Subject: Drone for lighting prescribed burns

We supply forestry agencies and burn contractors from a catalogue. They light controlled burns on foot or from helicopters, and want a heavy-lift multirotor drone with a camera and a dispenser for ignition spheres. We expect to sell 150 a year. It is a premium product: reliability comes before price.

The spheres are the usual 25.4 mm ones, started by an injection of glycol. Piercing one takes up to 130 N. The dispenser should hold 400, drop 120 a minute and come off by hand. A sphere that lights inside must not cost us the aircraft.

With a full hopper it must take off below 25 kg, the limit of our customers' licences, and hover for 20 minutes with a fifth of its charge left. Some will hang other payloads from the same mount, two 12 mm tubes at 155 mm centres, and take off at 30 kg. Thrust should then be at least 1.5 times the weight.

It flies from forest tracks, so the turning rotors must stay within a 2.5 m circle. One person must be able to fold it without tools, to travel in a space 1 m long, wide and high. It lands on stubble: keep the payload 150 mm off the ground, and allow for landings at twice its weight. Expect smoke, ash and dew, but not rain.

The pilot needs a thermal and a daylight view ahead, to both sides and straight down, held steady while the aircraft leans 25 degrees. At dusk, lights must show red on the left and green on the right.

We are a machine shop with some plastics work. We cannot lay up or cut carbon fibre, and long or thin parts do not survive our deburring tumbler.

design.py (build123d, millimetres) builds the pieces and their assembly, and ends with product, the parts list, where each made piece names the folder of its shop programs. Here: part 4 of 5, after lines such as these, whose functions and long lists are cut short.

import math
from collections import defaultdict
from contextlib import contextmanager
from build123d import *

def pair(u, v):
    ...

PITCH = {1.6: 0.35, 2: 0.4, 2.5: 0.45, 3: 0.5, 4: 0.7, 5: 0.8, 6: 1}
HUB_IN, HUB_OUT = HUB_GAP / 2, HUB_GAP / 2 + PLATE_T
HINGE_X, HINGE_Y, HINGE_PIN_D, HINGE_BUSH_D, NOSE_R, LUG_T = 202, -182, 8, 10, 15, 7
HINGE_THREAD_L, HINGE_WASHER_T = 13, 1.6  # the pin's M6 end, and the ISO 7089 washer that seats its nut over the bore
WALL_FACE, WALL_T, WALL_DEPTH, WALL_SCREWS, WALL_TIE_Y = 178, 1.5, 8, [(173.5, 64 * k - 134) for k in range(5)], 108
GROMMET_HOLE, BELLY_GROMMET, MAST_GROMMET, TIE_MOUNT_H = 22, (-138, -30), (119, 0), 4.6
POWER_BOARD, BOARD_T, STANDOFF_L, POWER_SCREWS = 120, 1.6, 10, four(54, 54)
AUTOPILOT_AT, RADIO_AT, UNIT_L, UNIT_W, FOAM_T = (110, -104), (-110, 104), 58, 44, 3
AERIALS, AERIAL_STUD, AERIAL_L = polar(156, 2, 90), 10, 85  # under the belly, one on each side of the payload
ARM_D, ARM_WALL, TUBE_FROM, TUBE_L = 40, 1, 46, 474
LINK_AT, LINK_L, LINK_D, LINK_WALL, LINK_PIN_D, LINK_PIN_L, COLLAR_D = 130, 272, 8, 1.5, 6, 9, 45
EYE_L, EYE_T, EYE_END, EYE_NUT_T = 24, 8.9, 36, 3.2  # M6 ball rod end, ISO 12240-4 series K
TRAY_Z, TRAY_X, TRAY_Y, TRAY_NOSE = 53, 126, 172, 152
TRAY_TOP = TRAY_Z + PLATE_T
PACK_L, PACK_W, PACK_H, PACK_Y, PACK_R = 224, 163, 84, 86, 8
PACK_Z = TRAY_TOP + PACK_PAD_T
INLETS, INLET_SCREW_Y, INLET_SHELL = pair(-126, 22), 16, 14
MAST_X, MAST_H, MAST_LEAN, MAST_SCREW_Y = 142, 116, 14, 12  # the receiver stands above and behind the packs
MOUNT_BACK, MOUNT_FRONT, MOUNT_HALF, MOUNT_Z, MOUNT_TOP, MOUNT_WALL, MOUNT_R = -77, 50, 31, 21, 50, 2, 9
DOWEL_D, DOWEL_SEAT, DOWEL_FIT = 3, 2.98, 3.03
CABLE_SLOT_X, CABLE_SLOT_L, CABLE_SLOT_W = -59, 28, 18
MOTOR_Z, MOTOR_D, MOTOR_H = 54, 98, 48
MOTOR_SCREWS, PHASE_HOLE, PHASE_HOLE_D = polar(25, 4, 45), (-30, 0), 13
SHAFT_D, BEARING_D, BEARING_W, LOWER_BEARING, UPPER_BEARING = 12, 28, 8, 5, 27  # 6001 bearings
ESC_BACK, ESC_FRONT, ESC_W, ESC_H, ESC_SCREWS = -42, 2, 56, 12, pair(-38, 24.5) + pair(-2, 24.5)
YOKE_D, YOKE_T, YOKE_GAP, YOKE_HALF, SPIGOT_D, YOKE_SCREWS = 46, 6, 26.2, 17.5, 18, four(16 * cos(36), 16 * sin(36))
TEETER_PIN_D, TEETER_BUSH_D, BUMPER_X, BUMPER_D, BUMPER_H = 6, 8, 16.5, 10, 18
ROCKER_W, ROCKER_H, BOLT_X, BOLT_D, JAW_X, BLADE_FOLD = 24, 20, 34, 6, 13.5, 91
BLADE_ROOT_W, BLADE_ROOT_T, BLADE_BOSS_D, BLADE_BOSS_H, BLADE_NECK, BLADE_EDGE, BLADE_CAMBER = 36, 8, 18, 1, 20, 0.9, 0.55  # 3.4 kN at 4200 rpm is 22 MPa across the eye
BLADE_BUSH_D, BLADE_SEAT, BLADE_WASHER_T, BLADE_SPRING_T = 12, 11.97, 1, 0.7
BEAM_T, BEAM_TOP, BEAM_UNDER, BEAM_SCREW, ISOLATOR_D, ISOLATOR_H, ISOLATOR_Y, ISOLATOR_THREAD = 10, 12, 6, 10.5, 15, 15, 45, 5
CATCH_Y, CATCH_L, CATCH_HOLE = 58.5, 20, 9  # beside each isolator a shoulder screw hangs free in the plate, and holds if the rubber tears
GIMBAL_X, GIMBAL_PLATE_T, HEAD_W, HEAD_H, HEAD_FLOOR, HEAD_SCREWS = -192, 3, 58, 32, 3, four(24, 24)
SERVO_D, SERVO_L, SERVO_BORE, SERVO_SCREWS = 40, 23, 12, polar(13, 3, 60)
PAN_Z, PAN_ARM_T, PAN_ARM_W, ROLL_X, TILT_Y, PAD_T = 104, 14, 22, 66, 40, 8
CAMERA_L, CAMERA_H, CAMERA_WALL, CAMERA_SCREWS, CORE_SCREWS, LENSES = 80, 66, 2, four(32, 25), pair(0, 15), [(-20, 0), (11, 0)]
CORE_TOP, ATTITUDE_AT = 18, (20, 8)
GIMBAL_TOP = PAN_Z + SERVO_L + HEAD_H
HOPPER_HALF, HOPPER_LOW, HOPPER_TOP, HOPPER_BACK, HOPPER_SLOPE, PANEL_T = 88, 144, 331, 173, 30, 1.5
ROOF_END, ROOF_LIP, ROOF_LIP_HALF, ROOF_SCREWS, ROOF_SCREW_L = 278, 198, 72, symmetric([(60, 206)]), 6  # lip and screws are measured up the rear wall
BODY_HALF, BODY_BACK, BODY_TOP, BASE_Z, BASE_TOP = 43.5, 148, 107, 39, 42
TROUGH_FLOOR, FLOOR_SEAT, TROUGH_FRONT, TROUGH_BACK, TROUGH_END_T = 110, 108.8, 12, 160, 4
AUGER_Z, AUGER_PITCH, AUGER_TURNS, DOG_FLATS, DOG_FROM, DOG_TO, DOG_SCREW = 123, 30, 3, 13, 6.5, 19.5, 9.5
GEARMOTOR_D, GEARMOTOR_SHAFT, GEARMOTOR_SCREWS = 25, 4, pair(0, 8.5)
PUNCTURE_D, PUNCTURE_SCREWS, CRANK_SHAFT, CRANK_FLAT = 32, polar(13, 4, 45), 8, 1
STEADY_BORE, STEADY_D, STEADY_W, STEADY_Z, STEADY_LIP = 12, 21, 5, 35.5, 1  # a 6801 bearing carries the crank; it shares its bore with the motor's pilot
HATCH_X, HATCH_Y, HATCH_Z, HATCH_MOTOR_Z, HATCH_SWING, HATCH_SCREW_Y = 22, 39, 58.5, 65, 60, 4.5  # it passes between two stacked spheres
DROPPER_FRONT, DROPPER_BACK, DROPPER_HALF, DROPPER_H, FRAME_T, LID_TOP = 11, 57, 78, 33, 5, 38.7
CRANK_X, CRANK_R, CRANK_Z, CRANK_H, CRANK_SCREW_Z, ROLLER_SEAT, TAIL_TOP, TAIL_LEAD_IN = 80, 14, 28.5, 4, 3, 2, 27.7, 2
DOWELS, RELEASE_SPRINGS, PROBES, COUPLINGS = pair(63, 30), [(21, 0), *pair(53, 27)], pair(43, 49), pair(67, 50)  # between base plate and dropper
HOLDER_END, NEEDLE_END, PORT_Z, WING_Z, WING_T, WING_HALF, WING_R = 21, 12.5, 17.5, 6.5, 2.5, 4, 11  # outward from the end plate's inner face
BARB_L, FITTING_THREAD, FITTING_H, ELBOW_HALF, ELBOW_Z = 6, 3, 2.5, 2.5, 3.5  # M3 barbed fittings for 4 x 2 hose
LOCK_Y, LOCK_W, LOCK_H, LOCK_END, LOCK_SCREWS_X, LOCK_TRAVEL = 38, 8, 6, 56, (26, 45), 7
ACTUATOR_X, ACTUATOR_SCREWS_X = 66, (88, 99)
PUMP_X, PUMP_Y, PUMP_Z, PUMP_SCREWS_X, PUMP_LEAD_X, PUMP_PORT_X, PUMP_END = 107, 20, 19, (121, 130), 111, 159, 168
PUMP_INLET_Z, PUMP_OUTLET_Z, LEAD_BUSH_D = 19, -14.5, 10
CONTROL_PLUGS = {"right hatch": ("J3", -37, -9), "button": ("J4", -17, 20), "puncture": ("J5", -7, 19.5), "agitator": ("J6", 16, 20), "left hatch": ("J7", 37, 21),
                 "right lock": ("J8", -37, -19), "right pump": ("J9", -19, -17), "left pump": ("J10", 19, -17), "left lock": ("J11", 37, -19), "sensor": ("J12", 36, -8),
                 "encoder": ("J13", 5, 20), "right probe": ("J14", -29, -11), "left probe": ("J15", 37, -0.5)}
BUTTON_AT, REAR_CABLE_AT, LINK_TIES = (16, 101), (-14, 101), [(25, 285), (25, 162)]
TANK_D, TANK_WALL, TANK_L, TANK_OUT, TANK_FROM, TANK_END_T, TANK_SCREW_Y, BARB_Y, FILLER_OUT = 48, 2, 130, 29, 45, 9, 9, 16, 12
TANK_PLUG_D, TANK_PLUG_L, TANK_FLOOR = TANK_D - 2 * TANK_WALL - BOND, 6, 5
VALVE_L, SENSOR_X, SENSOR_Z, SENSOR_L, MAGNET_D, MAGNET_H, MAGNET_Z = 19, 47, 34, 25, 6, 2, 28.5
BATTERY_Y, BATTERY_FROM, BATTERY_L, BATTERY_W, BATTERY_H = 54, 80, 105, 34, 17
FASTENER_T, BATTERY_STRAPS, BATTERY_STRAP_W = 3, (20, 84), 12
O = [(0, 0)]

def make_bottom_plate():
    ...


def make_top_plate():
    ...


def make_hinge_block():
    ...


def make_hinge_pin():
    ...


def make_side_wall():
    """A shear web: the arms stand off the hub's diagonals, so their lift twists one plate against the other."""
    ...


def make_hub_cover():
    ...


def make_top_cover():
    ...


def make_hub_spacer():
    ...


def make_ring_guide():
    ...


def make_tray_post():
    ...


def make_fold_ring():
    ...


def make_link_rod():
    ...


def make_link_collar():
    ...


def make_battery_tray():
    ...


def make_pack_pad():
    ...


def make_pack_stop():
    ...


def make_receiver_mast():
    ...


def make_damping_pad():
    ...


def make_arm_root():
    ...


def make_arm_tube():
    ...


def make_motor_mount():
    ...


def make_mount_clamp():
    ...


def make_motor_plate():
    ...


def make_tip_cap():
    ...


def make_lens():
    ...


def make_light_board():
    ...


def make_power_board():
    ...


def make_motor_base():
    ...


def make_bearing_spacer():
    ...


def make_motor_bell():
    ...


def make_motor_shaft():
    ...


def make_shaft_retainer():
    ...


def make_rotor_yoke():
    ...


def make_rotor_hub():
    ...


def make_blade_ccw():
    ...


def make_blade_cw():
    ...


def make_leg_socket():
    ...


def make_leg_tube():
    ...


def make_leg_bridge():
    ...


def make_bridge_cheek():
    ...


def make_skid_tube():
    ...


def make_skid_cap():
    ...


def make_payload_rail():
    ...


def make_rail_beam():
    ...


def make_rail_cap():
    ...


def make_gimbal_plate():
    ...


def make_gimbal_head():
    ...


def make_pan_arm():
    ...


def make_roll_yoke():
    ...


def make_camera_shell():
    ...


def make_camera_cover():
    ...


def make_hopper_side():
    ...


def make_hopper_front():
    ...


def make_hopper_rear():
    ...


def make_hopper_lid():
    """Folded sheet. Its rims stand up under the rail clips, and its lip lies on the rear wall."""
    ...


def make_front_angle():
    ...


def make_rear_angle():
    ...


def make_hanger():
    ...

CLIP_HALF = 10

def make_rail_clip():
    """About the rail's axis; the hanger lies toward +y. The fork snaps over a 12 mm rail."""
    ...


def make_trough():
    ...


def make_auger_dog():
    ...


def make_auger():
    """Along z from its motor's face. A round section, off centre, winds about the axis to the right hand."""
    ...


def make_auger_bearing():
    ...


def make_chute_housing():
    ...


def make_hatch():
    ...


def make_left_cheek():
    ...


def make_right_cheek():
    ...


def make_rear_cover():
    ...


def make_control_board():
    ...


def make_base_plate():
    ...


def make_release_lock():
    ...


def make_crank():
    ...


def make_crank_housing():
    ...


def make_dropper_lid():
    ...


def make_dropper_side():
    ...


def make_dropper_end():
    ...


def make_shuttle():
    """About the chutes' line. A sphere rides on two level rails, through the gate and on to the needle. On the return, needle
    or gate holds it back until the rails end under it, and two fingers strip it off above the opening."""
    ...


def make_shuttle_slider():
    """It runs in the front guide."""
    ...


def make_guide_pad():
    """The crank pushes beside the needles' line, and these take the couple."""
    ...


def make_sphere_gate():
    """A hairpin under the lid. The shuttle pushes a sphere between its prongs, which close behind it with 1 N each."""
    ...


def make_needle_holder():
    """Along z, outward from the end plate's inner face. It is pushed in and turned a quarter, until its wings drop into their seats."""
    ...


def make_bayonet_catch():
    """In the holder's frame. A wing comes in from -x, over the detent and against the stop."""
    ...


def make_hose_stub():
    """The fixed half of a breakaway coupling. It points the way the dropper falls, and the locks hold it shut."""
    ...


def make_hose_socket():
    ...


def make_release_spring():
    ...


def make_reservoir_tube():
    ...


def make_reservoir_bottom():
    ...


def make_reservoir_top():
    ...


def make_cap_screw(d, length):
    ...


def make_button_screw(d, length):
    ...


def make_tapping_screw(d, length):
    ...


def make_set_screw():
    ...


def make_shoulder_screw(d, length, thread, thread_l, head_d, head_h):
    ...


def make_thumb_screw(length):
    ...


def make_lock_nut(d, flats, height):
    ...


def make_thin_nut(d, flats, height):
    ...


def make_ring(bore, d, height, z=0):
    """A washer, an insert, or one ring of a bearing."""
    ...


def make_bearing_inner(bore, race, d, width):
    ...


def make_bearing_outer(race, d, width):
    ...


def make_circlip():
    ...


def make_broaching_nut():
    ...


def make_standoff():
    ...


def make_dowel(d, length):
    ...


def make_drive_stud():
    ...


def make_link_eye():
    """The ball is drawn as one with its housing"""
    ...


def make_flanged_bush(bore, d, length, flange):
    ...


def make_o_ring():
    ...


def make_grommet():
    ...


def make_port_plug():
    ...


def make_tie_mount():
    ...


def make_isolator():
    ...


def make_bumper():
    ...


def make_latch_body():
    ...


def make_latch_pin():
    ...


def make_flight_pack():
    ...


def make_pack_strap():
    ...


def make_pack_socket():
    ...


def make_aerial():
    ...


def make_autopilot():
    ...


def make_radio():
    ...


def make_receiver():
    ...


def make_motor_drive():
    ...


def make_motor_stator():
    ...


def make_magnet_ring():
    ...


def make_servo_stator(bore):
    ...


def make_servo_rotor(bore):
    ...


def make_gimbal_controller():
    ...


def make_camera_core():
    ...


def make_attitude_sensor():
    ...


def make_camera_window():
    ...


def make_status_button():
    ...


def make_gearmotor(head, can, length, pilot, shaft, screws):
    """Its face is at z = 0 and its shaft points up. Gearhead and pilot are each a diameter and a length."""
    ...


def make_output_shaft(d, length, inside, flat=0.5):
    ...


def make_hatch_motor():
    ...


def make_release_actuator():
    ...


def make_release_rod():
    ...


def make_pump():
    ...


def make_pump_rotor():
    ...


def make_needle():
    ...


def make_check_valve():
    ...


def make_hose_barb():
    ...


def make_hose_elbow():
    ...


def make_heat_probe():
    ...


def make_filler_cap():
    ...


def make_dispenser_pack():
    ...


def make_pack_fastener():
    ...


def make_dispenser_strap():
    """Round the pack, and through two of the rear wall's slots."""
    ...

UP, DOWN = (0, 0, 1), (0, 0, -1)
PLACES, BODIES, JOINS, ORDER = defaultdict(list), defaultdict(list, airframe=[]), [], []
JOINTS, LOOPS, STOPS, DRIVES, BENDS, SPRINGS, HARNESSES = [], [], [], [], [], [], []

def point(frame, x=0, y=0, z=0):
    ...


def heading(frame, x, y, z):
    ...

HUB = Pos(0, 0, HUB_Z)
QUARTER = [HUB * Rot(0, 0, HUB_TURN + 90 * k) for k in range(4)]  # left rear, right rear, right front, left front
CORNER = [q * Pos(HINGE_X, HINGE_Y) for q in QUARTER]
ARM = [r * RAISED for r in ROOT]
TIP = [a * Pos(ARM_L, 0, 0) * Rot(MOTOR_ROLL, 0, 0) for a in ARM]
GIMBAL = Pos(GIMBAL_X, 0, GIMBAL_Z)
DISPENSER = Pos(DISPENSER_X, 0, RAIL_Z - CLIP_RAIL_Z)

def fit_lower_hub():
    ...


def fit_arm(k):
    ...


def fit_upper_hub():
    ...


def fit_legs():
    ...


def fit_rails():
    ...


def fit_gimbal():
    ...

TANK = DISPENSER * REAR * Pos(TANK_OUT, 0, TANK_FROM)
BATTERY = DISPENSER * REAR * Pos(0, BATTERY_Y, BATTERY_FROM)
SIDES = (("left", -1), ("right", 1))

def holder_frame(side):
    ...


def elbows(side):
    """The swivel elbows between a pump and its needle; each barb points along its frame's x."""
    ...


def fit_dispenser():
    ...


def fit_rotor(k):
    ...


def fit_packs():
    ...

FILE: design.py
def fit_all():
    fit_lower_hub()
    for k in range(4):
        fit_arm(k)
    fit_rails()
    fit_upper_hub()
    fit_legs()
    fit_gimbal()
    fit_dispenser()
    for k in range(4):
        fit_rotor(k)
    fit_packs()


# Supply rails
#   44.4 V: two packs in parallel, 33 A each in hover -> XT90 sockets -> AWG10 and XT90 -> power board -> XT60 and AWG12 -> a drive in each motor mount
#           (16.5 A in hover, 80 A for seconds) -> MR60 -> motor. The drives limit their own current, and no fuse can cut the lift.
#           The autopilot's PWM and the light's 12 V run beside each power pair, as twisted pairs in one jacket. Each of the three converters has a fuse of its own.
#   12 V, 1.5 A, power board: radio (0.5 A), and the lights (0.16 A) behind a 0.5 A fuse.
#   12 V, 5 A, power board: gimbal controller -> slip ring -> roll and tilt motors and camera (2.4 A, 3.9 A at peak torque).
#           Each gimbal motor has its own driver and encoder; they, the camera and the attitude sensor on it share a CAN pair.
#   5 V, 3 A, power board: autopilot -> satellite receiver. There is no stop button on board: the pilot's kill switch acts through radio and autopilot.
#   7.4 V, the dispenser's own pack -> XT30 -> control board. An 8 A fuse: the puncture motor (with encoder) and the agitator, on bridges that limit and
#           report their current. A 2.5 A fuse: pumps, and hatches, whose stall is sensed. A 2 A fuse: processor and release locks, which the USB cable's
#           5 V feeds if the pack fails. A Hall sensor finds the shuttle's place, and a thermistor over each needle sheds the dropper without a command.
#           Commands come over the USB cable; on the status button, the processor switches all bridges off.
def ending(on, by, frame, at, out, row=None, **more):
    return {"on": on, "by": by, "at": point(frame, *at), "out": heading(frame, *out), **({"row": heading(frame, *row)} if row else {}), **more}


def socket(board, ref, **more):
    return {"board": board, "ref": ref, **more}


def hold(frame, at, along, **how):
    return {"at": point(frame, *at), "along": heading(frame, *along), **how}


def tape(on, frame, at, along, **more):
    return hold(frame, at, along, by="tape", on=on, **more)


def route(frame, *points):
    return [point(frame, *p) for p in points]


def harness(name, after, ends, runs, **more):
    HARNESSES.append({"name": name, "after": after, "ends": ends, "runs": runs, **more})


def jumper(name, after, first, second, way, size, cores, cover=None, **more):
    """Two ends, pin to pin. Each core is a net, a colour and amps."""
    via = ["a", *way, "b"]
    harness(name, after, {"a": first, "b": second}, [{"via": via, "cover": cover} if cover else via],
            wires=[[net, f"a.{n}", f"b.{n}", f"{size} {colour}", amps] for n, (net, colour, amps) in enumerate(cores, 1)], **more)


def two_pairs(mm2, d, first, second, cores):
    """A jacketed cable, pin to pin. Each core is a net, a colour and amps."""
    return {"kind": f"2x2x{mm2} twisted pair cable", "d": d, "from": first, "to": second,
            "cores": [[net, str(pin), str(pin), colour, amps] for pin, (net, colour, amps) in enumerate(cores, 1)]}


def signals(*nets):
    return [(net, colour, 0.01) for net, colour in zip(nets, ("white", "yellow", "green", "blue", "grey", "orange", "violet"))]


X, Y, AHEAD = (1, 0, 0), (0, 1, 0), (-1, 0, 0)
SLEEVED = "a sleeve on each lead bears its socket's number"


def wire_arm(k):
    n, hub, tip, level = k + 1, QUARTER[k], TIP[k], MOUNT_Z + MOUNT_WALL + ESC_H / 2
    cores = [(f"PWM{n}", "white", 0.01), ("GND", "brown", 0.01), ("+12V", "green", 0.04), ("GND", "yellow", 0.04)]
    harness(f"Arm {n}", f"Lock nut M6-{n}",
            {"power": socket("Power board-1", f"J{3 + k}"), "signal": socket("Power board-1", f"J{7 + k}"), "fork": hold(tip, (-96, 0, -13), X, by="strip", body=f"arm {n}"),
             "drive": ending(f"Motor drive-{n}", "lead", tip, (ESC_BACK, 0, level), AHEAD, Y, pitch=3.5), "light": socket(f"Light board-{n}", "J1")},
            [["power", 43, "join"], ["signal", 62, "join"], {"via": ["join", 105, "tie"], "cover": "braid"},
             {"via": ["tie", 476, *route(CORNER[k], (-30, 14, 0), (0, 11, 0)), *route(ARM[k], (TUBE_FROM, 0, -3), (200, 0, -8)), "bed", 12, "fork"], "cover": "braid"},
             ["fork", 73, *route(tip, (CABLE_SLOT_X, 0, MOUNT_Z)), "drive"], ["fork", 182, *route(tip, (-40, 8, -8)), "light"]],
            holds={"join": hold(hub, (30, -115, -8), (0.4, -0.9, 0.1)), "bed": hold(tip, (-108, 0, -13), X, by="glue", on=f"Arm tube-{n}"),  # a bead of silicone, put in through the tube's slot
                   "tie": hold(hub, (WALL_TIE_Y, WALL_T + TIE_MOUNT_H + 4.7 - WALL_FACE, 0), X, tie=f"Tie mount-{(k - 1) % 4 + 1}")},
            wires=[["GND", "power.1", "drive.1", "AWG12 silicone black", 16.5], ["VBAT", "power.2", "drive.4", "AWG12 silicone red", 16.5],
                   *([net, f"fork.{pin}", to, f"AWG26 {colour}", amps] for pin, to, (net, colour, amps) in zip("1234", ("drive.2", "drive.3", "light.1", "light.2"), cores))],
            cables=[two_pairs(0.14, 3.5, "signal", "fork", cores)])
    jumper(f"Phases {n}", f"Lock nut M6-{n}", ending(f"Motor drive-{n}", "MR60", tip, (ESC_FRONT, -11, level + 1.5), X, Y, fitted_in_place=True),
           ending(f"Motor stator-{n}", "lead", tip, (*PHASE_HOLE, MOTOR_Z + 1), DOWN, Y, pitch=3.8),
           [120, *route(tip, (36, 4, 32), (18, 20, 40), (-14, 6, 40))], "AWG14 silicone", [(f"M{n}{phase}", "black", 24) for phase in "UVW"])


def wire_hub():
    hub, level = QUARTER[0], FOAM_T + 7 - HUB_IN
    poles = [("GND", "black", 33), ("VBAT", "red", 33)]  # pin 1 of every XT connector is minus
    for n, ((name, side), (x, y), (length, *way)) in enumerate(zip(SIDES, INLETS, ((116, (-114, -58, 14), (-80, -76, 2)), (98, (-112, 62, 8)))), 1):
        inlet = f"Pack socket-{n}"
        jumper(f"{name.title()} inlet", "@hub lid", ending(inlet, "lead", HUB, (x, y + side * 11, HUB_IN + 5 - INLET_SHELL), (0, side, 0), (side, 0, 0), pitch=6.5),
               socket("Power board-1", f"J{n}"), [length, *route(HUB, *way)], "AWG10 silicone", poles)  # plugged in through the top hatch
        jumper(f"{name.title()} pack lead", f"Flight pack-{n}", ending(f"Flight pack-{n}", "lead", HUB, (-PACK_L / 2 - 5, side * PACK_Y, PACK_Z + 62), AHEAD, Y, pitch=8),
               ending(inlet, "XT90", HUB, (x, y, HUB_IN + 12), UP, Y), [135, *route(HUB, (-148, side * 55, 116))], "AWG10 silicone", poles, "sleeve")
    face = AUTOPILOT_AT[1] + UNIT_W / 2
    jumper("Autopilot", "Radio-1", socket("Power board-1", "J11"), ending("Autopilot-1", "JST GH 10", hub, (AUTOPILOT_AT[0] - 16, face, level), Y, X), [68], "AWG26 silicone",
           [("+5V", "red", 0.8), *signals("PWM1", "PWM2", "PWM3", "PWM4", "VSENSE", "TX", "RX"), ("GND", "black", 0.4), ("GND", "black", 0.4)])
    jumper("Radio", "Radio-1", socket("Power board-1", "J12"), ending("Radio-1", "JST GH 6", hub, (RADIO_AT[0] + 16, -face, level), (0, -1, 0), AHEAD), [68], "AWG26 silicone",
           [("RADIO_12V", "red", 0.5), *signals("TX", "RX", "LINK_P", "LINK_N"), ("GND", "black", 0.5)], "twisted")
    jack, floor = RADIO_AT[0] + UNIT_L / 2, 1.5 - HUB_IN
    under_board = [((-10, 96, floor), X), ((46, 0, floor), Y), ((-10, -110, floor), Y)]
    for n, (at, dy, way, tapes) in enumerate(zip(AERIALS, (12, -12), ([95], [60, "t1", 128, "t2", 135, "t3", 60]), ((), under_board)), 1):
        harness(f"Aerial {n}", "Radio-1", {"a": ending("Radio-1", "SMA", hub, (jack, RADIO_AT[1] + dy, level), X), "b": ending(f"Aerial-{n}", "lead", hub, (*at, AERIAL_STUD - HUB_OUT), UP)},
                [["a", *way, "b"]], holds={f"t{k}": tape("Bottom plate-1", hub, *spot) for k, spot in enumerate(tapes, 1)}, cables=[{"kind": "coax RG178", "d": 1.8, "from": "a", "to": "b"}])
    harness("Receiver", "Radio-1", {"a": ending("Autopilot-1", "JST GH 4", hub, (AUTOPILOT_AT[0], face, level), Y, X),
                                    "b": ending("Satellite receiver-1", "JST GH 4", HUB, (MAST_X + MAST_LEAN - 16, 0, TRAY_TOP + MAST_H), DOWN, Y, after="@tray")},
            [["a", 62, "floor", 158, *route(HUB, (*MAST_GROMMET, HUB_IN), (*MAST_GROMMET, TRAY_Z)), "mast", 50, "head", 40, "b"]],
            holds={"floor": tape("Bottom plate-1", hub, (108, -25, 2 - HUB_IN), Y),
                   **{name: hold(HUB, (MAST_X + x, 0, TRAY_TOP + z), (0.15, 0, 1), tie="Receiver mast-1") for name, x, z in (("mast", -7.4, 26), ("head", -0.1, 75))}},
            cables=[two_pairs(0.14, 3.5, "a", "b", [("+5V", "white", 0.2), ("GNSS_H", "green", 0.01), ("GNSS_L", "yellow", 0.01), ("GND", "brown", 0.2)])])


def wire_gimbal():
    back, level, camera = HEAD_W / 2 - 3, GIMBAL_TOP - 6, "Camera core-1"
    harness("Payload", "@gimbal", {"a": socket("Power board-1", "J13", after="Radio-1"), "b": ending("Gimbal controller-1", "JST XH 4", GIMBAL, (back, -9, level), X, Y)},
            [["a", 53, "floor", 160, *route(HUB, (-126, -52, -14), (*BELLY_GROMMET, -HUB_IN)), "b"]],
            holds={"floor": tape("Bottom plate-1", HUB, (-92, -72, 2.5 - HUB_IN), AHEAD, after="Radio-1")},
            cables=[two_pairs(0.34, 4.6, "a", "b", [("PAYLOAD_12V", "white", 2.4), ("LINK_P", "green", 0.01), ("LINK_N", "yellow", 0.01), ("GND", "brown", 2.4)])])
    bus = [("G12V", "red", 0.5), *signals("CAN_H", "CAN_L"), ("GND", "black", 0.5)]
    video = [("C12V", "red", 0.6), *signals("CAN_H", "CAN_L", "VIDEO_P", "VIDEO_N"), ("GND", "black", 0.6)]
    jumper("Slip ring", "Pan motor stator-1", ending("Pan motor stator-1", "lead", GIMBAL, (0, 0, PAN_Z + SERVO_L), UP, Y, pitch=0.8),
           ending("Gimbal controller-1", "JST SH 14", GIMBAL, (-12, 0, GIMBAL_TOP - 11), DOWN, Y), [72, *route(GIMBAL, (14, 6, 137), (0, 18, 136))], "AWG30 PTFE", bus + bus + video)
    rear, outer = ROLL_X + SERVO_L + 10, TILT_Y + SERVO_L + PAD_T
    harness("Gimbal", "@camera",
            {"ring": ending("Pan motor rotor-1", "lead", GIMBAL, (0, 0, PAN_Z), DOWN, Y, pitch=0.8),
             "roll": ending("Gimbal motor stator-1", "JST SH 4", GIMBAL, (ROLL_X + 18, SERVO_D / 2, 0), Y, X),
             "tilt": ending("Gimbal motor stator-2", "JST SH 4", GIMBAL, (SERVO_D / 2, TILT_Y + 17, 0), X, UP), "camera": ending(camera, "JST SH 6", GIMBAL, (0, -26, CORE_TOP), UP, X)},
            [{"via": ["ring", 60, *route(GIMBAL, (12, 0, 81)), "under"], "cover": "sleeve"}, {"via": ["under", 72, *route(GIMBAL, (62, 13, 76)), "side"], "cover": "sleeve"},
             ["side", 68, *route(GIMBAL, (90, 32, 14)), "roll"], ["side", 153, *route(GIMBAL, (rear + 10, 8, 18), (rear, 0, 0), (ROLL_X - PAD_T, 0, 0), (49, 10, 0)), "inside"],
             ["inside", 58, "tilt"], ["inside", 214, *route(GIMBAL, (46, 56, 17), (20, outer + 8, 10), (0, outer, 0), (0, TILT_Y - 2, 0), (0, 29, 16), (0, -10, 28)), "camera"]],
            holds={"under": tape("Pan arm-1", GIMBAL, (38, 0, PAN_Z - PAN_ARM_T - 2), X), "side": hold(GIMBAL, (84, PAN_ARM_W / 2 + 2, 47), (0.47, 0, -0.88), tie="Pan arm-1"),
                   "inside": hold(GIMBAL, (ROLL_X - PAD_T - 1.4, 30, 0), Y, tie="Roll yoke-1")},
            wires=[[net, f"ring.{4 * k + n}", f"{to}.{n}", f"AWG30 PTFE {colour}", amps] for k, (to, cores) in enumerate((("roll", bus), ("tilt", bus), ("camera", video)))
                   for n, (net, colour, amps) in enumerate(cores, 1)])
    x, y = ATTITUDE_AT
    jumper("Attitude sensor", "Attitude sensor-1", ending("Attitude sensor-1", "lead", GIMBAL, (x, y - 10, CORE_TOP + 3), (0, -1, 0), X, pitch=1),
           ending(camera, "JST SH 4", GIMBAL, (x - 4, -26, CORE_TOP), UP, X), [29], "AWG30 PTFE", [("C12V", "red", 0.02), *signals("CAN_H", "CAN_L"), ("GND", "black", 0.02)])


def wire_dispenser():
    def motor_lead(name, on, at, out, row, amps, way, after="@rear cover", size="AWG26"):
        net = name.upper().replace(" ", "_")
        jumper(name.capitalize(), after, ending(on, "lead", DISPENSER, at, out, row, pitch=1.5), socket("Control board-1", CONTROL_PLUGS[name][0], keyed=SLEEVED),
               [way[0], *route(DISPENSER, *way[1:])], size + " silicone", [(net + "_M1", "red", amps), (net + "_M2", "black", amps)])

    for n, (name, side) in enumerate(SIDES, 1):
        motor_lead(f"{name} hatch", f"Hatch motor-{n}", (HATCH_X + 5, side * HATCH_Y, HATCH_MOTOR_Z + 24), X, Y, 0.3, [108, (80, side * 36, 84)])
        motor_lead(f"{name} lock", f"Release actuator-{n}", (ACTUATOR_X + 30, side * LOCK_Y, BASE_TOP + 15), UP, Y, 0.4, [42, (105, side * LOCK_Y, 66)])
        motor_lead(f"{name} pump", f"Pump-{n}", (PUMP_LEAD_X, side * PUMP_Y, BASE_Z), UP, Y, 0.5, [27])
        jumper(f"{name.title()} probe", "@rear cover", ending(f"Heat probe-{n}", "lead", DISPENSER, (*PROBES[n - 1], BASE_TOP + 4), UP, Y, pitch=1),
               socket("Control board-1", CONTROL_PLUGS[f"{name} probe"][0], keyed=SLEEVED), [105, *route(DISPENSER, (50, side * 47, 54), (63, side * 33, 55), (90, side * 27, 60))],
               "AWG28 PTFE", [*signals(f"{name.upper()}_HEAT"), ("GND", "black", 0.01)])
        pump = DISPENSER * Pos(PUMP_PORT_X, side * PUMP_Y, PUMP_Z)
        stub, outlet, coupling = (ending(f"Hose elbow-{n + k}", "fitting", elbows(side)[at], (ELBOW_HALF + BARB_L, 0, ELBOW_Z), X) for k, at in ((0, "stub"), (2, "pump"), (4, "socket")))
        for title, after, first, second, length, way in (
                ("suction", "Dispenser pack-1", ending(f"Check valve-{n}", "fitting", TANK, (0, side * BARB_Y, -TANK_END_T - VALVE_L), DOWN),
                 ending(f"Hose barb-{n}", "fitting", pump, (0, 0, PUMP_INLET_Z + FITTING_H + BARB_L), UP), 115, (192, side * 21, 120)),
                ("pump", "Dispenser pack-1", outlet, stub, 130, (145, side * 58, 16)),
                ("needle", "@dropper", coupling, ending(f"Hose barb-{n + 2}", "fitting", holder_frame(side), (WING_HALF + FITTING_H + BARB_L, 0, PORT_Z), X), 53, (66, side * 84, 21))):
            harness(f"{name.title()} {title} hose", after, {"a": first, "b": second}, [["a", length, *route(DISPENSER, way), "b"]], cables=[{"kind": "white silicone hose 4x2", "d": 4, "from": "a", "to": "b"}])
    motor_lead("puncture", "Puncture motor-1", (CRANK_X + 15, 0, BASE_TOP + 48), X, Y, 3, [27], size="AWG20")
    jumper("Encoder", "@rear cover", ending("Puncture motor-1", "lead", DISPENSER, (CRANK_X + 15, 0, BASE_TOP + 58), X, Y, pitch=1.5),
           socket("Control board-1", CONTROL_PLUGS["encoder"][0], keyed=SLEEVED), [36], "AWG26 silicone", [("+3V3", "blue", 0.02), *signals("ENC_A", "ENC_B"), ("GND", "green", 0.02)])
    motor_lead("agitator", "Agitator motor-1", (TROUGH_BACK + 40, 0, AUGER_Z - 15), DOWN, Y, 1, [115, (170, -8, 96), (BODY_BACK, *REAR_CABLE_AT), (118, -15, 101)], "Agitator motor-1", "AWG24")
    jumper("Button", "Control board-1", ending("Status button-1", "lead", DISPENSER, (BODY_BACK - 8, *BUTTON_AT), AHEAD, Y, pitch=1.5), socket("Control board-1", CONTROL_PLUGS["button"][0], keyed=SLEEVED),
           [38, *route(DISPENSER, (118, 16, 98))], "AWG26 silicone", [*signals("BUTTON", "LAMP"), ("GND", "black", 0.01)])
    jumper("Shuttle sensor", "@rear cover", ending("Shuttle sensor-1", "lead", DISPENSER, (SENSOR_X, 0, SENSOR_Z + SENSOR_L), UP, Y, pitch=1.2),
           socket("Control board-1", CONTROL_PLUGS["sensor"][0], keyed=SLEEVED), [116, *route(DISPENSER, (58, -1, 72), (62, -12, 73), (80, -21, 70))], "AWG28 PTFE",
           [("+3V3", "brown", 0.01), *signals("SHUTTLE"), ("GND", "blue", 0.01)])
    jumper("Dispenser pack lead", "Dispenser pack-1", ending("Dispenser pack-1", "lead", BATTERY, (FASTENER_T + BATTERY_H / 2, 0, 0), DOWN, Y, pitch=3), socket("Control board-1", "J1"),
           [172, *route(DISPENSER, (165, 72, 112))], "AWG18 silicone", [("GND", "black", 3), ("VPACK", "red", 3)])
    harness("Dispenser link", "Thumb screw-4", {"a": ending("Gimbal controller-1", "USB-C", GIMBAL, (HEAD_W / 2 - 3, 9, GIMBAL_TOP - 6), X, Y), "b": socket("Control board-1", "J2")},
            [["a", 245, *route(DISPENSER, (-70, 45, 346), (5, 96, 335)), "upper", LINK_TIES[0][1] - LINK_TIES[1][1] + 1, "lower", 175, *route(DISPENSER, (50, 97, 110), (115, 100, 76)), "b"]],
            holds={name: hold(DISPENSER, (x, HOPPER_HALF + TIE_MOUNT_H + 2, z), DOWN, tie=f"Tie mount-{n}") for name, n, (x, z) in zip(("upper", "lower"), (5, 6), LINK_TIES)},
            cables=[{"kind": "USB cable", "d": 3.5, "from": "a", "to": "b", "amps": 0.1}])


def wire_all():
    for k in range(4):
        wire_arm(k)
    wire_hub()
    wire_gimbal()
    wire_dispenser()


def copies(piece, shape):
    return [place * shape for place in PLACES[piece]]


def made(material, finish, *names):
    return {name: {"folder": name.lower().replace(" ", "_"), "material": material, "finish": finish} for name in names}


def bought(name, finish, grams, material, threads=None):
    return {"bought": name, "finish": finish, "grams": grams, "material": material, **({"threads": threads} if threads else {})}


def thread(d, start, end, male=False, pitch=None):
    return {"male": male, "d": d, "pitch": pitch or PITCH[d], "from": list(start), "to": list(end)}


def nuts(d, centres, start, end):
    return [thread(d, (*c, start), (*c, end)) for c in centres]


LAMINATE, ALUMINIUM = "phenolic laminate", "aluminium 6061-T6"
BLACK = "#1b1b1d plastic"
LIFT_MOTOR = "frameless outer-rotor brushless motor kit 8616, 24 slots 28 magnets, 115 rpm/V, 44.4 V 40 A"
MOTOR_BEARING, CRANK_BEARING, JOURNAL_BEARING = "BEARING 6001-2Z", "BEARING 623-2RS", "BEARING 6801-2RS"  # closed and greased for life
PAN_SERVO = "gimbal motor 40 x 23 with bearings, encoder, driver and 18-way slip ring, 12 V 0.5 A"
SERVO = "hollow-shaft gimbal motor 40 x 23 with bearings, encoder and driver, 12 V 0.5 A"
LATCH = "spring index plunger M10x1, pin 5, stroke 6, with rest position"
PUNCTURE_MOTOR = "planetary DC gear motor 32 mm 139:1 with encoder, D shaft 8 in ball bearings, 7.4 V 3 A"
AGITATOR_MOTOR = "DC gear motor 25 mm 47:1 in a sealed can, 7.4 V 1 A"
HATCH_MOTOR = "micro DC gear motor 10 x 12, 298:1, 7.4 V 0.3 A"
RELEASE = "micro linear actuator, stroke 7, 40 N, 7.4 V 0.4 A"
PUMP = "peristaltic metering pump 95 mL/min with DC gear motor, 7.4 V 0.5 A"

if __name__ == "__main__":
    fit_all()
    wire_all()
    assembly = Compound(children=[
        *copies("Bottom plate", make_bottom_plate()),  # Bottom plate
        *copies("Top plate", make_top_plate()),  # Top plate
        *copies("Battery tray", make_battery_tray()),  # Battery tray
        *copies("Arm tube", make_arm_tube()),  # Arm tube
        *copies("Link rod", make_link_rod()),  # Link rod
        *copies("Leg tube", make_leg_tube()),  # Leg tube
        *copies("Skid tube", make_skid_tube()),  # Skid tube
        *copies("Payload rail", make_payload_rail()),  # Payload rail
        *copies("Gimbal plate", make_gimbal_plate()),  # Gimbal plate
        *copies("Hopper side", make_hopper_side()),  # Hopper side
        *copies("Hopper front", make_hopper_front()),  # Hopper front
        *copies("Hopper rear", make_hopper_rear()),  # Hopper rear
        *copies("Left cheek", make_left_cheek()),  # Left cheek
        *copies("Right cheek", make_right_cheek()),  # Right cheek
        *copies("Hinge block", make_hinge_block()),  # Hinge block
        *copies("Hub spacer", make_hub_spacer()),  # Hub spacer
        *copies("Tray post", make_tray_post()),  # Tray post
        *copies("Fold ring", make_fold_ring()),  # Fold ring
        *copies("Link collar", make_link_collar()),  # Link collar
        *copies("Arm root", make_arm_root()),  # Arm root
        *copies("Motor mount", make_motor_mount()),  # Motor mount
        *copies("Mount clamp", make_mount_clamp()),  # Mount clamp
        *copies("Motor plate", make_motor_plate()),  # Motor plate
        *copies("Motor base", make_motor_base()),  # Motor base
        *copies("Motor bell", make_motor_bell()),  # Motor bell
        *copies("Rotor yoke", make_rotor_yoke()),  # Rotor yoke
        *copies("Rotor hub", make_rotor_hub()),  # Rotor hub
        *copies("Leg socket", make_leg_socket()),  # Leg socket
        *copies("Leg bridge", make_leg_bridge()),  # Leg bridge
        *copies("Bridge cheek", make_bridge_cheek()),  # Bridge cheek
        *copies("Rail beam", make_rail_beam()),  # Rail beam
        *copies("Rail cap", make_rail_cap()),  # Rail cap
        *copies("Hanger", make_hanger()),  # Hanger
        *copies("Bearing spacer", make_bearing_spacer()),  # Bearing spacer
        *copies("Base plate", make_base_plate()),  # Base plate
        *copies("Release lock", make_release_lock()),  # Release lock
        *copies("Crank", make_crank()),  # Crank
        *copies("Dropper lid", make_dropper_lid()),  # Dropper lid
        *copies("Dropper side", make_dropper_side()),  # Dropper side
        *copies("Dropper end", make_dropper_end()),  # Dropper end
        *copies("Front angle", make_front_angle()),  # Front angle
        *copies("Rear angle", make_rear_angle()),  # Rear angle
        *copies("Hopper lid", make_hopper_lid()),  # Hopper lid
        *copies("Hinge pin", make_hinge_pin()),  # Hinge pin
        *copies("Motor shaft", make_motor_shaft()),  # Motor shaft
        *copies("Shaft retainer", make_shaft_retainer()),  # Shaft retainer
        *copies("Side wall", make_side_wall()),  # Side wall
        *copies("Hub cover", make_hub_cover()),  # Hub cover
        *copies("Pack stop", make_pack_stop()),  # Pack stop
        *copies("Receiver mast", make_receiver_mast()),  # Receiver mast
        *copies("Tip cap", make_tip_cap()),  # Tip cap
        *copies("Gimbal head", make_gimbal_head()),  # Gimbal head
        *copies("Pan arm", make_pan_arm()),  # Pan arm
        *copies("Roll yoke", make_roll_yoke()),  # Roll yoke
        *copies("Camera shell", make_camera_shell()),  # Camera shell
        *copies("Camera cover", make_camera_cover()),  # Camera cover
        *copies("Rail clip", make_rail_clip()),  # Rail clip
        *copies("Trough", make_trough()),  # Trough
        *copies("Auger", make_auger()),  # Auger
        *copies("Chute housing", make_chute_housing()),  # Chute housing
        *copies("Hatch", make_hatch()),  # Hatch
        *copies("Rear cover", make_rear_cover()),  # Rear cover
        *copies("Needle holder", make_needle_holder()),  # Needle holder
        *copies("Reservoir bottom", make_reservoir_bottom()),  # Reservoir bottom
        *copies("Reservoir top", make_reservoir_top()),  # Reservoir top
        *copies("Ring guide", make_ring_guide()),  # Ring guide
        *copies("Auger bearing", make_auger_bearing()),  # Auger bearing
        *copies("Auger dog", make_auger_dog()),  # Auger dog
        *copies("Hose stub", make_hose_stub()),  # Hose stub
        *copies("Top cover", make_top_cover()),  # Top cover
        *copies("Shuttle", make_shuttle()),  # Shuttle
        *copies("Shuttle slider", make_shuttle_slider()),  # Shuttle slider
        *copies("Guide pad", make_guide_pad()),  # Guide pad
        *copies("Sphere gate", make_sphere_gate()),  # Sphere gate
        *copies("Release spring", make_release_spring()),  # Release spring
        *copies("Bayonet catch", make_bayonet_catch()),  # Bayonet catch
        *copies("Hose socket", make_hose_socket()),  # Hose socket
        *copies("Crank housing", make_crank_housing()),  # Crank housing
        *copies("Blade CCW", make_blade_ccw()),  # Blade CCW
        *copies("Blade CW", make_blade_cw()),  # Blade CW
        *copies("Skid cap", make_skid_cap()),  # Skid cap
        *copies("Pack pad", make_pack_pad()),  # Pack pad
        *copies("Damping pad", make_damping_pad()),  # Damping pad
        *copies("Reservoir tube", make_reservoir_tube()),  # Reservoir tube
        *copies("Power board", make_power_board()),  # Power board
        *copies("Light board", make_light_board()),  # Light board
        *copies("Control board", make_control_board()),  # Control board
        *copies("Red lens", make_lens()),  # Red lens
        *copies("Green lens", make_lens()),  # Green lens
        *copies("Cap screw M1.6x4", make_cap_screw(1.6, 4)),  # Cap screw M1.6x4
        *copies("Cap screw M2x6", make_cap_screw(2, 6)),  # Cap screw M2x6
        *copies("Cap screw M2.5x8", make_cap_screw(2.5, 8)),  # Cap screw M2.5x8
        *copies("Cap screw M3x12", make_cap_screw(3, 12)),  # Cap screw M3x12
        *copies("Cap screw M3x20", make_cap_screw(3, 20)),  # Cap screw M3x20
        *copies("Cap screw M3x35", make_cap_screw(3, 35)),  # Cap screw M3x35
        *copies("Cap screw M4x16", make_cap_screw(4, 16)),  # Cap screw M4x16
        *copies("Button screw M2.5x10", make_button_screw(2.5, 10)),  # Button screw M2.5x10
        *copies("Button screw M2.5x12", make_button_screw(2.5, 12)),  # Button screw M2.5x12
        *copies("Button screw M3x4", make_button_screw(3, 4)),  # Button screw M3x4
        *copies("Button screw M3x6", make_button_screw(3, 6)),  # Button screw M3x6
        *copies("Button screw M3x8", make_button_screw(3, 8)),  # Button screw M3x8
        *copies("Button screw M3x12", make_button_screw(3, 12)),  # Button screw M3x12
        *copies("Button screw M4x8", make_button_screw(4, 8)),  # Button screw M4x8
        *copies("Button screw M4x10", make_button_screw(4, 10)),  # Button screw M4x10
        *copies("Button screw M4x16", make_button_screw(4, 16)),  # Button screw M4x16
        *copies("Button screw M4x35", make_button_screw(4, 35)),  # Button screw M4x35
        *copies("Shaft screw", make_button_screw(5, 10)),  # Shaft screw
        *copies("Long tapping screw", make_tapping_screw(2.9, 13)),  # Long tapping screw
        *copies("Tapping screw", make_tapping_screw(2.9, 9.5)),  # Tapping screw
        *copies("Small tapping screw", make_tapping_screw(2.2, 6.5)),  # Small tapping screw
        *copies("Set screw", make_set_screw()),  # Set screw
        *copies("Link pin", make_shoulder_screw(LINK_PIN_D, LINK_PIN_L, 5, 5, 10, 3)),  # Link pin
        *copies("Lock stud", make_shoulder_screw(4, 6, 3, 5, 7, 2.5)),  # Lock stud
        *copies("Catch screw", make_shoulder_screw(5, CATCH_L, 4, 6, 13, 2.5)),  # Catch screw
        *copies("Thumb screw", make_thumb_screw(2 * CLIP_HALF)),  # Thumb screw
        *copies("Lid screw", make_thumb_screw(ROOF_SCREW_L)),  # Lid screw
        *copies("Lock nut M5", make_lock_nut(5, 8, 6.2)),  # Lock nut M5
        *copies("Lock nut M6", make_lock_nut(6, 10, 7)),  # Lock nut M6
        *copies("Latch nut", make_lock_nut(10, 16, 5)),  # Latch nut
        *copies("Aerial nut", make_thin_nut(10, 16, 5)),  # Aerial nut
        *copies("Link nut", make_thin_nut(6, 10, EYE_NUT_T)),  # Link nut
        *copies("Link eye", make_link_eye()),  # Link eye
        *copies("Broaching nut", make_broaching_nut()),  # Broaching nut
        *copies("Insert", make_ring(3, 4, 4, -4)),  # Insert
        *copies("Standoff", make_standoff()),  # Standoff
        *copies("Washer M4", make_ring(4.3, 9, 0.8)),  # Washer M4
        *copies("Washer M5", make_ring(5.3, 10, 1)),  # Washer M5
        *copies("Washer M6", make_ring(6.4, 12, HINGE_WASHER_T)),  # Washer M6
        *copies("Wedge washer", make_ring(3.4, 7, 1.8)),  # Wedge washer
        *copies("Blade washer", make_ring(6.4, 18, BLADE_WASHER_T)),  # Blade washer
        *copies("Blade spring washer", make_ring(6.4, 12, BLADE_SPRING_T)),  # Blade spring washer
        *copies("Blade bush", make_ring(BOLT_D + 0.02, BLADE_BUSH_D + 0.03, BLADE_ROOT_T, -BLADE_ROOT_T / 2)),  # Blade bush
        *copies("Blade bolt", make_shoulder_screw(BOLT_D, ROCKER_H, 5, 9.5, 10, 4.5)),  # Blade bolt
        *copies("Wave washer", make_ring(12.3, 16, 0.5)),  # Wave washer
        *copies("Circlip", make_circlip()),  # Circlip
        *copies("Teeter pin", make_shoulder_screw(TEETER_PIN_D, 2 * YOKE_HALF, 5, 9.5, 10, 4.5)),  # Teeter pin
        *copies("Dropper dowel", make_dowel(DOWEL_D, 16)),  # Dropper dowel
        *copies("Mount dowel", make_dowel(DOWEL_D, 8)),  # Mount dowel
        *copies("Drive stud", make_drive_stud()),  # Drive stud
        *copies("Hinge bush", make_flanged_bush(HINGE_PIN_D, HINGE_BUSH_D, LUG_T, 15)),  # Hinge bush
        *copies("Teeter bush", make_flanged_bush(TEETER_PIN_D + 0.05, TEETER_BUSH_D, 7, 12)),  # Teeter bush
        *copies("Motor bearing outer", make_bearing_outer(17.1, BEARING_D, BEARING_W)),  # Motor bearing outer
        *copies("Motor bearing inner", make_bearing_inner(SHAFT_D, 17.1, BEARING_D, BEARING_W)),  # Motor bearing inner
        *copies("Crank bearing outer", make_ring(5.5, 10, 4)),  # Crank bearing outer
        *copies("Crank bearing inner", make_ring(3, 5.2, 4)),  # Crank bearing inner
        *copies("Journal bearing outer", make_bearing_outer(14.9, STEADY_D, STEADY_W)),  # Journal bearing outer
        *copies("Journal bearing inner", make_bearing_inner(STEADY_BORE, 14.9, STEADY_D, STEADY_W)),  # Journal bearing inner
        *copies("Holder spring", make_ring(10.3, 15, WING_Z - FRAME_T)),  # Holder spring
        *copies("Stub ring", make_o_ring()),  # Stub ring
        *copies("Grommet", make_grommet()),  # Grommet
        *copies("Lead bush", make_flanged_bush(8, LEAD_BUSH_D + 0.5, BASE_TOP - BASE_Z, 13)),  # Lead bush
        *copies("Port plug", make_port_plug()),  # Port plug
        *copies("Tie mount", make_tie_mount()),  # Tie mount
        *copies("Isolator", make_isolator()),  # Isolator
        *copies("Teeter bumper", make_bumper()),  # Teeter bumper
        *copies("Latch body", make_latch_body()),  # Latch body

        *copies("Latch pin", make_latch_pin()),  # Latch pin
        *copies("Flight pack", make_flight_pack()),  # Flight pack
        *copies("Pack strap", make_pack_strap()),  # Pack strap
        *copies("Pack socket", make_pack_socket()),  # Pack socket
        *copies("Aerial", make_aerial()),  # Aerial
        *copies("Autopilot", make_autopilot()),  # Autopilot
        *copies("Radio", make_radio()),  # Radio
        *copies("Satellite receiver", make_receiver()),  # Satellite receiver
        *copies("Motor drive", make_motor_drive()),  # Motor drive
        *copies("Motor stator", make_motor_stator()),  # Motor stator
        *copies("Magnet ring", make_magnet_ring()),  # Magnet ring
        *copies("Pan motor stator", make_servo_stator(0)),  # Pan motor stator
        *copies("Pan motor rotor", make_servo_rotor(0)),  # Pan motor rotor
        *copies("Gimbal motor stator", make_servo_stator(SERVO_BORE)),  # Gimbal motor stator
        *copies("Gimbal motor rotor", make_servo_rotor(SERVO_BORE)),  # Gimbal motor rotor
        *copies("Gimbal controller", make_gimbal_controller()),  # Gimbal controller
        *copies("Camera core", make_camera_core()),  # Camera core
        *copies("Attitude sensor", make_attitude_sensor()),  # Attitude sensor
        *copies("Camera window", make_camera_window()),  # Camera window
        *copies("Thermal window", make_camera_window()),  # Thermal window
        *copies("Status button", make_status_button()),  # Status button
        *copies("Button nut", make_ring(8, 10.5, 2)),  # Button nut
        *copies("Puncture motor", make_gearmotor((PUNCTURE_D, 30), 30, 63, (STEADY_D - 0.02, 1.2), CRANK_SHAFT, PUNCTURE_SCREWS)),  # Puncture motor
        *copies("Puncture motor shaft", make_output_shaft(CRANK_SHAFT, 13, 8, CRANK_FLAT)),  # Puncture motor shaft
        *copies("Agitator motor", make_gearmotor((GEARMOTOR_D, 23), 30, 78, (7, 2.5), GEARMOTOR_SHAFT, GEARMOTOR_SCREWS)),  # Agitator motor
        *copies("Agitator motor shaft", make_output_shaft(GEARMOTOR_SHAFT, 14, 8)),  # Agitator motor shaft
        *copies("Hatch motor", make_hatch_motor()),  # Hatch motor
        *copies("Hatch motor shaft", make_output_shaft(3, 9, 6)),  # Hatch motor shaft
        *copies("Release actuator", make_release_actuator()),  # Release actuator
        *copies("Release rod", make_release_rod()),  # Release rod
        *copies("Pump", make_pump()),  # Pump
        *copies("Pump rotor", make_pump_rotor()),  # Pump rotor
        *copies("Needle", make_needle()),  # Needle
        *copies("Shuttle magnet", make_ring(2.5, MAGNET_D, MAGNET_H)),  # Shuttle magnet
        *copies("Shuttle sensor", make_dowel(5, SENSOR_L)),  # Shuttle sensor
        *copies("Sensor nut", make_lock_nut(5, 8, 2.7)),  # Sensor nut
        *copies("Check valve", make_check_valve()),  # Check valve
        *copies("Hose barb", make_hose_barb()),  # Hose barb
        *copies("Hose elbow", make_hose_elbow()),  # Hose elbow
        *copies("Heat probe", make_heat_probe()),  # Heat probe
        *copies("Filler cap", make_filler_cap()),  # Filler cap
        *copies("Dispenser pack", make_dispenser_pack()),  # Dispenser pack
        *copies("Pack fastener", make_pack_fastener()),  # Pack fastener
        *copies("Dispenser strap", make_dispenser_strap()),  # Dispenser strap
    ])
    product = {
        "name": "Heavy-lift quadcopter with ignition sphere dispenser",
        "yearly": 150,
        "pieces": {
            **made(LAMINATE, "#17181a plastic", "Bottom plate", "Top plate", "Battery tray", "Gimbal plate"),
            **made("aluminium 7075-T6", "#18181a anodised", "Arm tube", "Payload rail", "Link rod", "Leg tube", "Skid tube"),
            **made(LAMINATE, "#303236 plastic", "Hopper side", "Hopper front", "Hopper rear", "Left cheek", "Right cheek"),
            **made(ALUMINIUM, "#18181a anodised", "Hinge block", "Hub spacer", "Tray post", "Fold ring", "Link collar", "Arm root", "Motor mount",
                   "Mount clamp", "Motor plate", "Motor base", "Motor bell", "Rotor yoke", "Rotor hub", "Leg socket", "Leg bridge", "Bridge cheek", "Rail beam",
                   "Rail cap", "Hanger", "Side wall", "Needle holder"),
            **made(ALUMINIUM, "aluminium", "Bearing spacer", "Base plate", "Release lock", "Crank housing", "Auger dog", "Dropper lid", "Dropper side", "Dropper end", "Shuttle"),
            **made("aluminium 5052-H32", "aluminium", "Front angle", "Rear angle", "Hopper lid"),
            **made("stainless steel 303", "stainless steel", "Motor shaft", "Shaft retainer", "Crank", "Hose stub", "Hose socket"),
            **made("stainless spring steel 301", "stainless steel", "Sphere gate"),
            **made("spring steel", "zinc steel", "Release spring"),
            **made("alloy steel 42CrMo4", "nickel", "Hinge pin"),
            **made("PC", "#1e1f22 plastic", "Top cover"),
            **made("PA12", "#1e1f22 plastic", "Hub cover", "Pack stop", "Receiver mast", "Tip cap", "Gimbal head", "Pan arm", "Roll yoke", "Camera shell",
                   "Camera cover", "Rail clip", "Trough", "Auger", "Chute housing", "Hatch", "Rear cover", "Bayonet catch"),
            **made("PVC", "#1e1f22 plastic", "Reservoir bottom", "Reservoir top"),
            **made("acetal (POM)", "#d8d8d4 plastic", "Ring guide", "Auger bearing", "Shuttle slider", "Guide pad"),
            **made("PA6-GF30", "#141416 plastic", "Blade CCW", "Blade CW"),
            **made("rubber EPDM", "black rubber", "Skid cap"),
            **made("foam", "black rubber", "Pack pad", "Damping pad"),
            **made("acrylic", "#e6e2a8 plastic", "Reservoir tube"),
            **made("FR4", "green plastic", "Power board", "Light board", "Control board"),
            "Red lens": {"folder": "lens", "material": "acrylic", "finish": "#ff3030 plastic"},
            "Green lens": {"folder": "lens", "material": "acrylic", "finish": "#30d070 plastic"},
            **{name: {"bought": "ISO4762 " + name.split()[-1], "finish": "blackened steel"} for name in PLACES if name.startswith("Cap screw")},
            **{name: {"bought": "ISO7380 " + name.split()[-1], "finish": "stainless steel"} for name in PLACES if name.startswith("Button screw")},
            "Tapping screw": {"bought": "TAPPING 2.9x9.5"},
            "Small tapping screw": {"bought": "TAPPING 2.2x6.5"},
            "Long tapping screw": {"bought": "TAPPING 2.9x13"},
            "Set screw": {"bought": "ISO4026 M3x5"},
            "Lock nut M5": {"bought": "ISO7040 M5"},
            "Lock nut M6": {"bought": "ISO7040 M6"},
            "Latch nut": {"bought": "ISO4035 M10x1"},
            "Aerial nut": {"bought": "ISO4035 M10x1"},
            "Link nut": {"bought": "ISO4035 M6"},
            "Mount dowel": {"bought": "ISO2338 3x8"},
            "Sensor nut": {"bought": "ISO4035 M5x0.5"},
            "Insert": {"bought": "INSERT M3x4"},
            "Washer M4": {"bought": "ISO7089 M4"},
            "Washer M5": {"bought": "ISO7089 M5"},
            "Washer M6": {"bought": "ISO7089 M6"},
            "Dropper dowel": {"bought": "ISO2338 3x16"},
            "Motor bearing outer": bought(MOTOR_BEARING, "steel", 14, "steel"),
            "Motor bearing inner": bought(MOTOR_BEARING, "steel", 7, "steel"),
            "Crank bearing outer": bought(CRANK_BEARING, "steel", 1.2, "steel"),
            "Crank bearing inner": bought(CRANK_BEARING, "steel", 0.4, "steel"),
            "Journal bearing outer": bought(JOURNAL_BEARING, "steel", 4, "steel"),
            "Journal bearing inner": bought(JOURNAL_BEARING, "steel", 2, "steel"),
            "Stub ring": {"bought": "ORING 3.5x1.5", "material": "rubber EPDM 50 Shore A"},  # soft and silicone-greased, so that the release springs part the coupling
            "Broaching nut": bought("knurled broaching nut M3 for laminates, hole 4.2", "stainless steel", 0.3, "stainless steel 303", nuts(3, O, -1.5, 1.5)),
            "Shaft screw": bought("button head screw M5 x 10 with locking patch DIN 267-28", "stainless steel", 2.3, "stainless steel 304", [thread(5, (0, 0, 0), (0, 0, -10), True)]),
            "Wedge washer": bought("wedge-locking washer pair M3, 3.4 x 7 x 1.8", "steel", 0.3, "steel"),
            "Blade washer": bought("nylon thrust washer 6.4 x 18 x 1", "white plastic", 0.3, "PA6"),
            "Blade spring washer": bought("wave spring washer 6.4 x 12, free height 1.3", "steel", 0.3, "spring steel"),  # flat at its fitted height
            "Blade bush": bought("solid bronze bush ISO 4379 6 x 12 x 8", "bronze", 6, "phosphor bronze"),
            "Blade bolt": bought("shoulder screw ISO 7379 6 x 20, M5, class 12.9", "blackened steel", 8, "steel", [thread(5, (0, 0, -ROCKER_H), (0, 0, -ROCKER_H - 9.5), True)]),
            "Catch screw": bought("wide-head shoulder screw 5 x 20, M4, head 13", "blackened steel", 6, "steel", [thread(4, (0, 0, -CATCH_L), (0, 0, -CATCH_L - 6), True)]),
            "Drive stud": bought("round-head grooved pin ISO 8746 3 x 5", "stainless steel", 0.5, "stainless steel 303"),
            "Link eye": bought("ball rod end M6, male, bore 6, with a lined aluminium housing", "#18181a anodised", 11, "aluminium", [thread(6, (14, 0, 0), (EYE_END, 0, 0), True)]),
            "Teeter pin": bought("shoulder screw ISO 7379 6 x 35, M5, class 12.9", "blackened steel", 11, "steel", [thread(5, (0, 0, -2 * YOKE_HALF), (0, 0, -2 * YOKE_HALF - 9.5), True)]),
            "Link pin": bought(f"low-head shoulder screw {LINK_PIN_D} x {LINK_PIN_L}, M5 x 5, class 12.9", "blackened steel", 4.5, "steel", [thread(5, (0, 0, -LINK_PIN_L), (0, 0, -LINK_PIN_L - 5), True)]),
            "Lock stud": bought("stainless shoulder screw 4 x 6, M3", "stainless steel", 1.5, "stainless steel 303", [thread(3, (0, 0, -6), (0, 0, -11), True)]),
            "Thumb screw": bought("knurled thumb screw M3 x 20", "blackened steel", 4, "stainless steel 303", [thread(3, (0, 0, 0), (0, 0, -2 * CLIP_HALF), True)]),
            "Lid screw": bought("knurled thumb screw M3 x 6", "blackened steel", 3, "stainless steel 303", [thread(3, (0, 0, 0), (0, 0, -ROOF_SCREW_L), True)]),
            "Standoff": bought("hexagon standoff M3 x 10", "brass", 1.6, "brass", nuts(3, O, 0, STANDOFF_L)),
            "Wave washer": bought("bearing preload wave washer 12 x 16, free height 1.4", "steel", 0.3, "spring steel"),  # flat at its fitted height
            "Holder spring": bought("stainless wave spring washer 10.3 x 15, free height 2.8, 25 N at 1.5", "stainless steel", 0.3, "stainless spring steel 301"),  # flat at its fitted height
            "Circlip": bought("internal circlip DIN 472 28 x 1.2", "blackened steel", 1.8, "spring steel"),
            "Hinge bush": bought("flanged polymer plain bearing 8 x 10 x 8", "dark grey plastic", 0.5, "PA6"),
            "Teeter bush": bought("flanged polymer plain bearing 6 x 8 x 8", "dark grey plastic", 0.3, "PA6"),
            "Grommet": bought("rubber grommet for a 22 hole in 3 mm plate", "black rubber", 1.3, "rubber"),
            "Lead bush": bought("push-in rubber grommet for a 10 hole", "black rubber", 0.2, "rubber"),
            "Port plug": bought("rubber blanking plug for a 9 hole", "grey rubber", 0.4, "rubber"),
            "Tie mount": bought("self-adhesive cable tie mount 19 x 19", BLACK, 0.8, "PA6"),
            "Isolator": bought("vibration isolator 15 x 15 with steel M4 inserts", "black rubber", 6, "rubber", nuts(4, O, 0, ISOLATOR_THREAD) + nuts(4, O, ISOLATOR_H, ISOLATOR_H - ISOLATOR_THREAD)),
            "Teeter bumper": bought("rubber bumper 10 x 18 on a steel M4 x 6 stud", "black rubber", 3, "rubber", [thread(4, (0, 0, 0), (0, 0, -YOKE_T), True)]),
            "Latch body": bought(LATCH, "stainless steel", 11, "stainless steel 303", [thread(10, (0, 0, 0), (0, 0, -14), True, 1)]),
            "Latch pin": bought(LATCH, BLACK, 8, "stainless steel 303"),
            "Flight pack": bought("lithium polymer battery pack 12S 16 Ah 44.4 V with protection and thermistor", "#26282c plastic", 4000, "plastic"),
            "Pack strap": {**bought("hook-and-loop strap 20 x 1000 with buckle", "#0e0e0f plastic", 18, "fabric"), "flexible": True},
            "Pack socket": bought("XT90 panel socket with M3 nuts and moulded-in leads, for the packs' anti-spark plugs", BLACK, 16, "PA6", nuts(3, pair(0, INLET_SCREW_Y), 0, -3)),
            "Aerial": bought("screw-mount stub aerial 2.4 GHz, M10x1, with coax lead", BLACK, 16, "plastic", [thread(AERIAL_STUD, (0, 0, 0), (0, 0, -AERIAL_STUD), True, 1)]),
            "Autopilot": bought("flight controller with inertial sensors and barometer, 5 V 0.6 A", "#d8601c plastic", 75, "plastic"),
            "Radio": bought("control and video radio with two SMA sockets, 12 V 0.5 A", "aluminium", 60, "aluminium"),
            "Satellite receiver": bought("satellite receiver with compass, 5 V 0.2 A", BLACK, 35, "plastic", nuts(3, pair(0, MAST_SCREW_Y), 0, 6)),
            "Motor drive": bought("sealed sensorless motor controller 12S 80 A", "aluminium", 55, "aluminium", nuts(3, ESC_SCREWS, 0, 6)),
            "Motor stator": bought(LIFT_MOTOR, "copper", 340, "steel"),
            "Magnet ring": bought(LIFT_MOTOR, "blackened steel", 210, "steel"),
            "Pan motor stator": bought(PAN_SERVO, BLACK, 62, "aluminium", nuts(2.5, SERVO_SCREWS, SERVO_L, SERVO_L - 6)),
            "Pan motor rotor": bought(PAN_SERVO, BLACK, 38, "aluminium", nuts(2.5, SERVO_SCREWS, 0, 6)),
            "Gimbal motor stator": bought(SERVO, BLACK, 55, "aluminium", nuts(2.5, SERVO_SCREWS, SERVO_L, SERVO_L - 6)),
            "Gimbal motor rotor": bought(SERVO, BLACK, 35, "aluminium", nuts(2.5, SERVO_SCREWS, 0, 6)),
            "Gimbal controller": bought("gimbal and payload controller with USB host, 12 V 0.3 A", "dark grey plastic", 30, "aluminium"),
            "Camera core": bought("camera module, thermal 640 x 512 and full HD with 10x zoom, 12 V 0.6 A", "dark grey plastic", 290, "aluminium",
                                  nuts(3, CORE_SCREWS, CAMERA_WALL - CAMERA_H / 2, CAMERA_WALL + 6 - CAMERA_H / 2)),
            "Camera window": bought("coated optical window 25 x 2", "clear", 3, "glass"),
            "Thermal window": bought("germanium window 25 x 2, hard-carbon and anti-reflection coated for 8 to 14 um", "#2b2d33 coating", 5.2, "germanium"),
            "Attitude sensor": bought("gimbal inertial sensor with CAN lead, 12 V 0.02 A", BLACK, 4, "plastic"),
            "Status button": bought("lit push button M8x0.75, 3.3 V", "#30d070 plastic", 2, "plastic", [thread(8, (0, 0, 0), (0, 0, -8), True, 0.75)]),
            "Button nut": bought("knurled panel ring M8x0.75", "steel", 0.5, "brass", [thread(8, (0, 0, 0), (0, 0, 2), pitch=0.75)]),
            "Puncture motor": bought(PUNCTURE_MOTOR, "steel", 185, "steel", nuts(3, PUNCTURE_SCREWS, 0, -6)),
            "Puncture motor shaft": bought(PUNCTURE_MOTOR, "steel", 8, "steel"),
            "Agitator motor": bought(AGITATOR_MOTOR, BLACK, 108, "steel", nuts(3, GEARMOTOR_SCREWS, 0, -6)),
            "Agitator motor shaft": bought(AGITATOR_MOTOR, "steel", 2, "steel"),
            "Hatch motor": bought(HATCH_MOTOR, "steel", 9, "steel", nuts(1.6, pair(0, HATCH_SCREW_Y), 0, -3)),
            "Hatch motor shaft": bought(HATCH_MOTOR, "steel", 0.8, "steel"),
            "Release actuator": bought(RELEASE, BLACK, 13, "aluminium", nuts(3, [(x, 0) for x in ACTUATOR_SCREWS_X], 0, 6)),
            "Release rod": bought(RELEASE, "steel", 3, "stainless steel 303", [thread(3, (LOCK_END, 0, LOCK_H / 2), (LOCK_END - 4.5, 0, LOCK_H / 2), True)]),
            "Pump": bought(PUMP, BLACK, 55, "plastic", [*nuts(3, [(x, 0) for x in PUMP_SCREWS_X], BASE_Z - PUMP_Z, BASE_Z - PUMP_Z - 6),
                                                        thread(3, (PUMP_PORT_X, 0, PUMP_INLET_Z), (PUMP_PORT_X, 0, PUMP_INLET_Z - 5)),
                                                        thread(3, (PUMP_END, 0, PUMP_OUTLET_Z), (PUMP_END - 5, 0, PUMP_OUTLET_Z))]),
            "Pump rotor": bought(PUMP, "grey plastic", 5, "acetal (POM)"),
            "Needle": bought("reinforced stainless needle, gauge 14 x 40", "stainless steel", 0.7, "stainless steel 304"),
            "Shuttle magnet": bought("neodymium ring magnet 6 x 2.5 x 2", "steel", 0.4, "steel"),
            "Shuttle sensor": bought("linear Hall sensor M5x0.5 x 25, 3.3 V", "stainless steel", 3, "stainless steel 303", [thread(5, (0, 0, 0), (0, 0, SENSOR_L), True, 0.5)]),
            "Check valve": bought("screw-in duckbill check valve M5 with seal, barb for 2 bore hose", "white plastic", 1, "PP", [thread(5, (0, 0, 0), (0, 0, 0.5 - TANK_FLOOR), True)]),
            "Hose barb": bought("barbed fitting M3 with seal, for 2 bore hose", "nickel", 0.6, "brass", [thread(3, (0, 0, 0), (0, 0, -FITTING_THREAD), True)]),
            "Hose elbow": bought("barbed swivel elbow M3 with seal, for 2 bore hose", "nickel", 1.4, "brass", [thread(3, (0, 0, 0), (0, 0, -FITTING_THREAD), True)]),
            "Heat probe": bought("screw-in thermistor probe M3, 100k, to 300 C", "stainless steel", 1, "stainless steel 304", [thread(3, (0, 0, 0), (0, 0, BASE_Z - BASE_TOP), True)]),
            "Filler cap": bought("vented push-in filler cap with two sealing ribs, for a 13 neck", "black rubber", 7, "rubber EPDM"),
            "Dispenser pack": bought("lithium polymer battery pack 2S 2200 mAh 7.4 V with protection and thermistor", "#26282c plastic", 125, "plastic"),
            "Pack fastener": bought("self-adhesive press-together fastener 25 x 44", BLACK, 2, "PA6"),
            "Dispenser strap": {**bought("hook-and-loop strap 12 x 200", "#0e0e0f plastic", 2, "fabric"), "flexible": True},
        },
        "bodies": dict(BODIES),
        "joins": JOINS,
        "joints": JOINTS,
        "loops": LOOPS,
        "stops": STOPS,
        "followers": [{"joint": "shuttle", "between": ["Shuttle-1", "Crank bearing outer-1"], "pushed": True}],
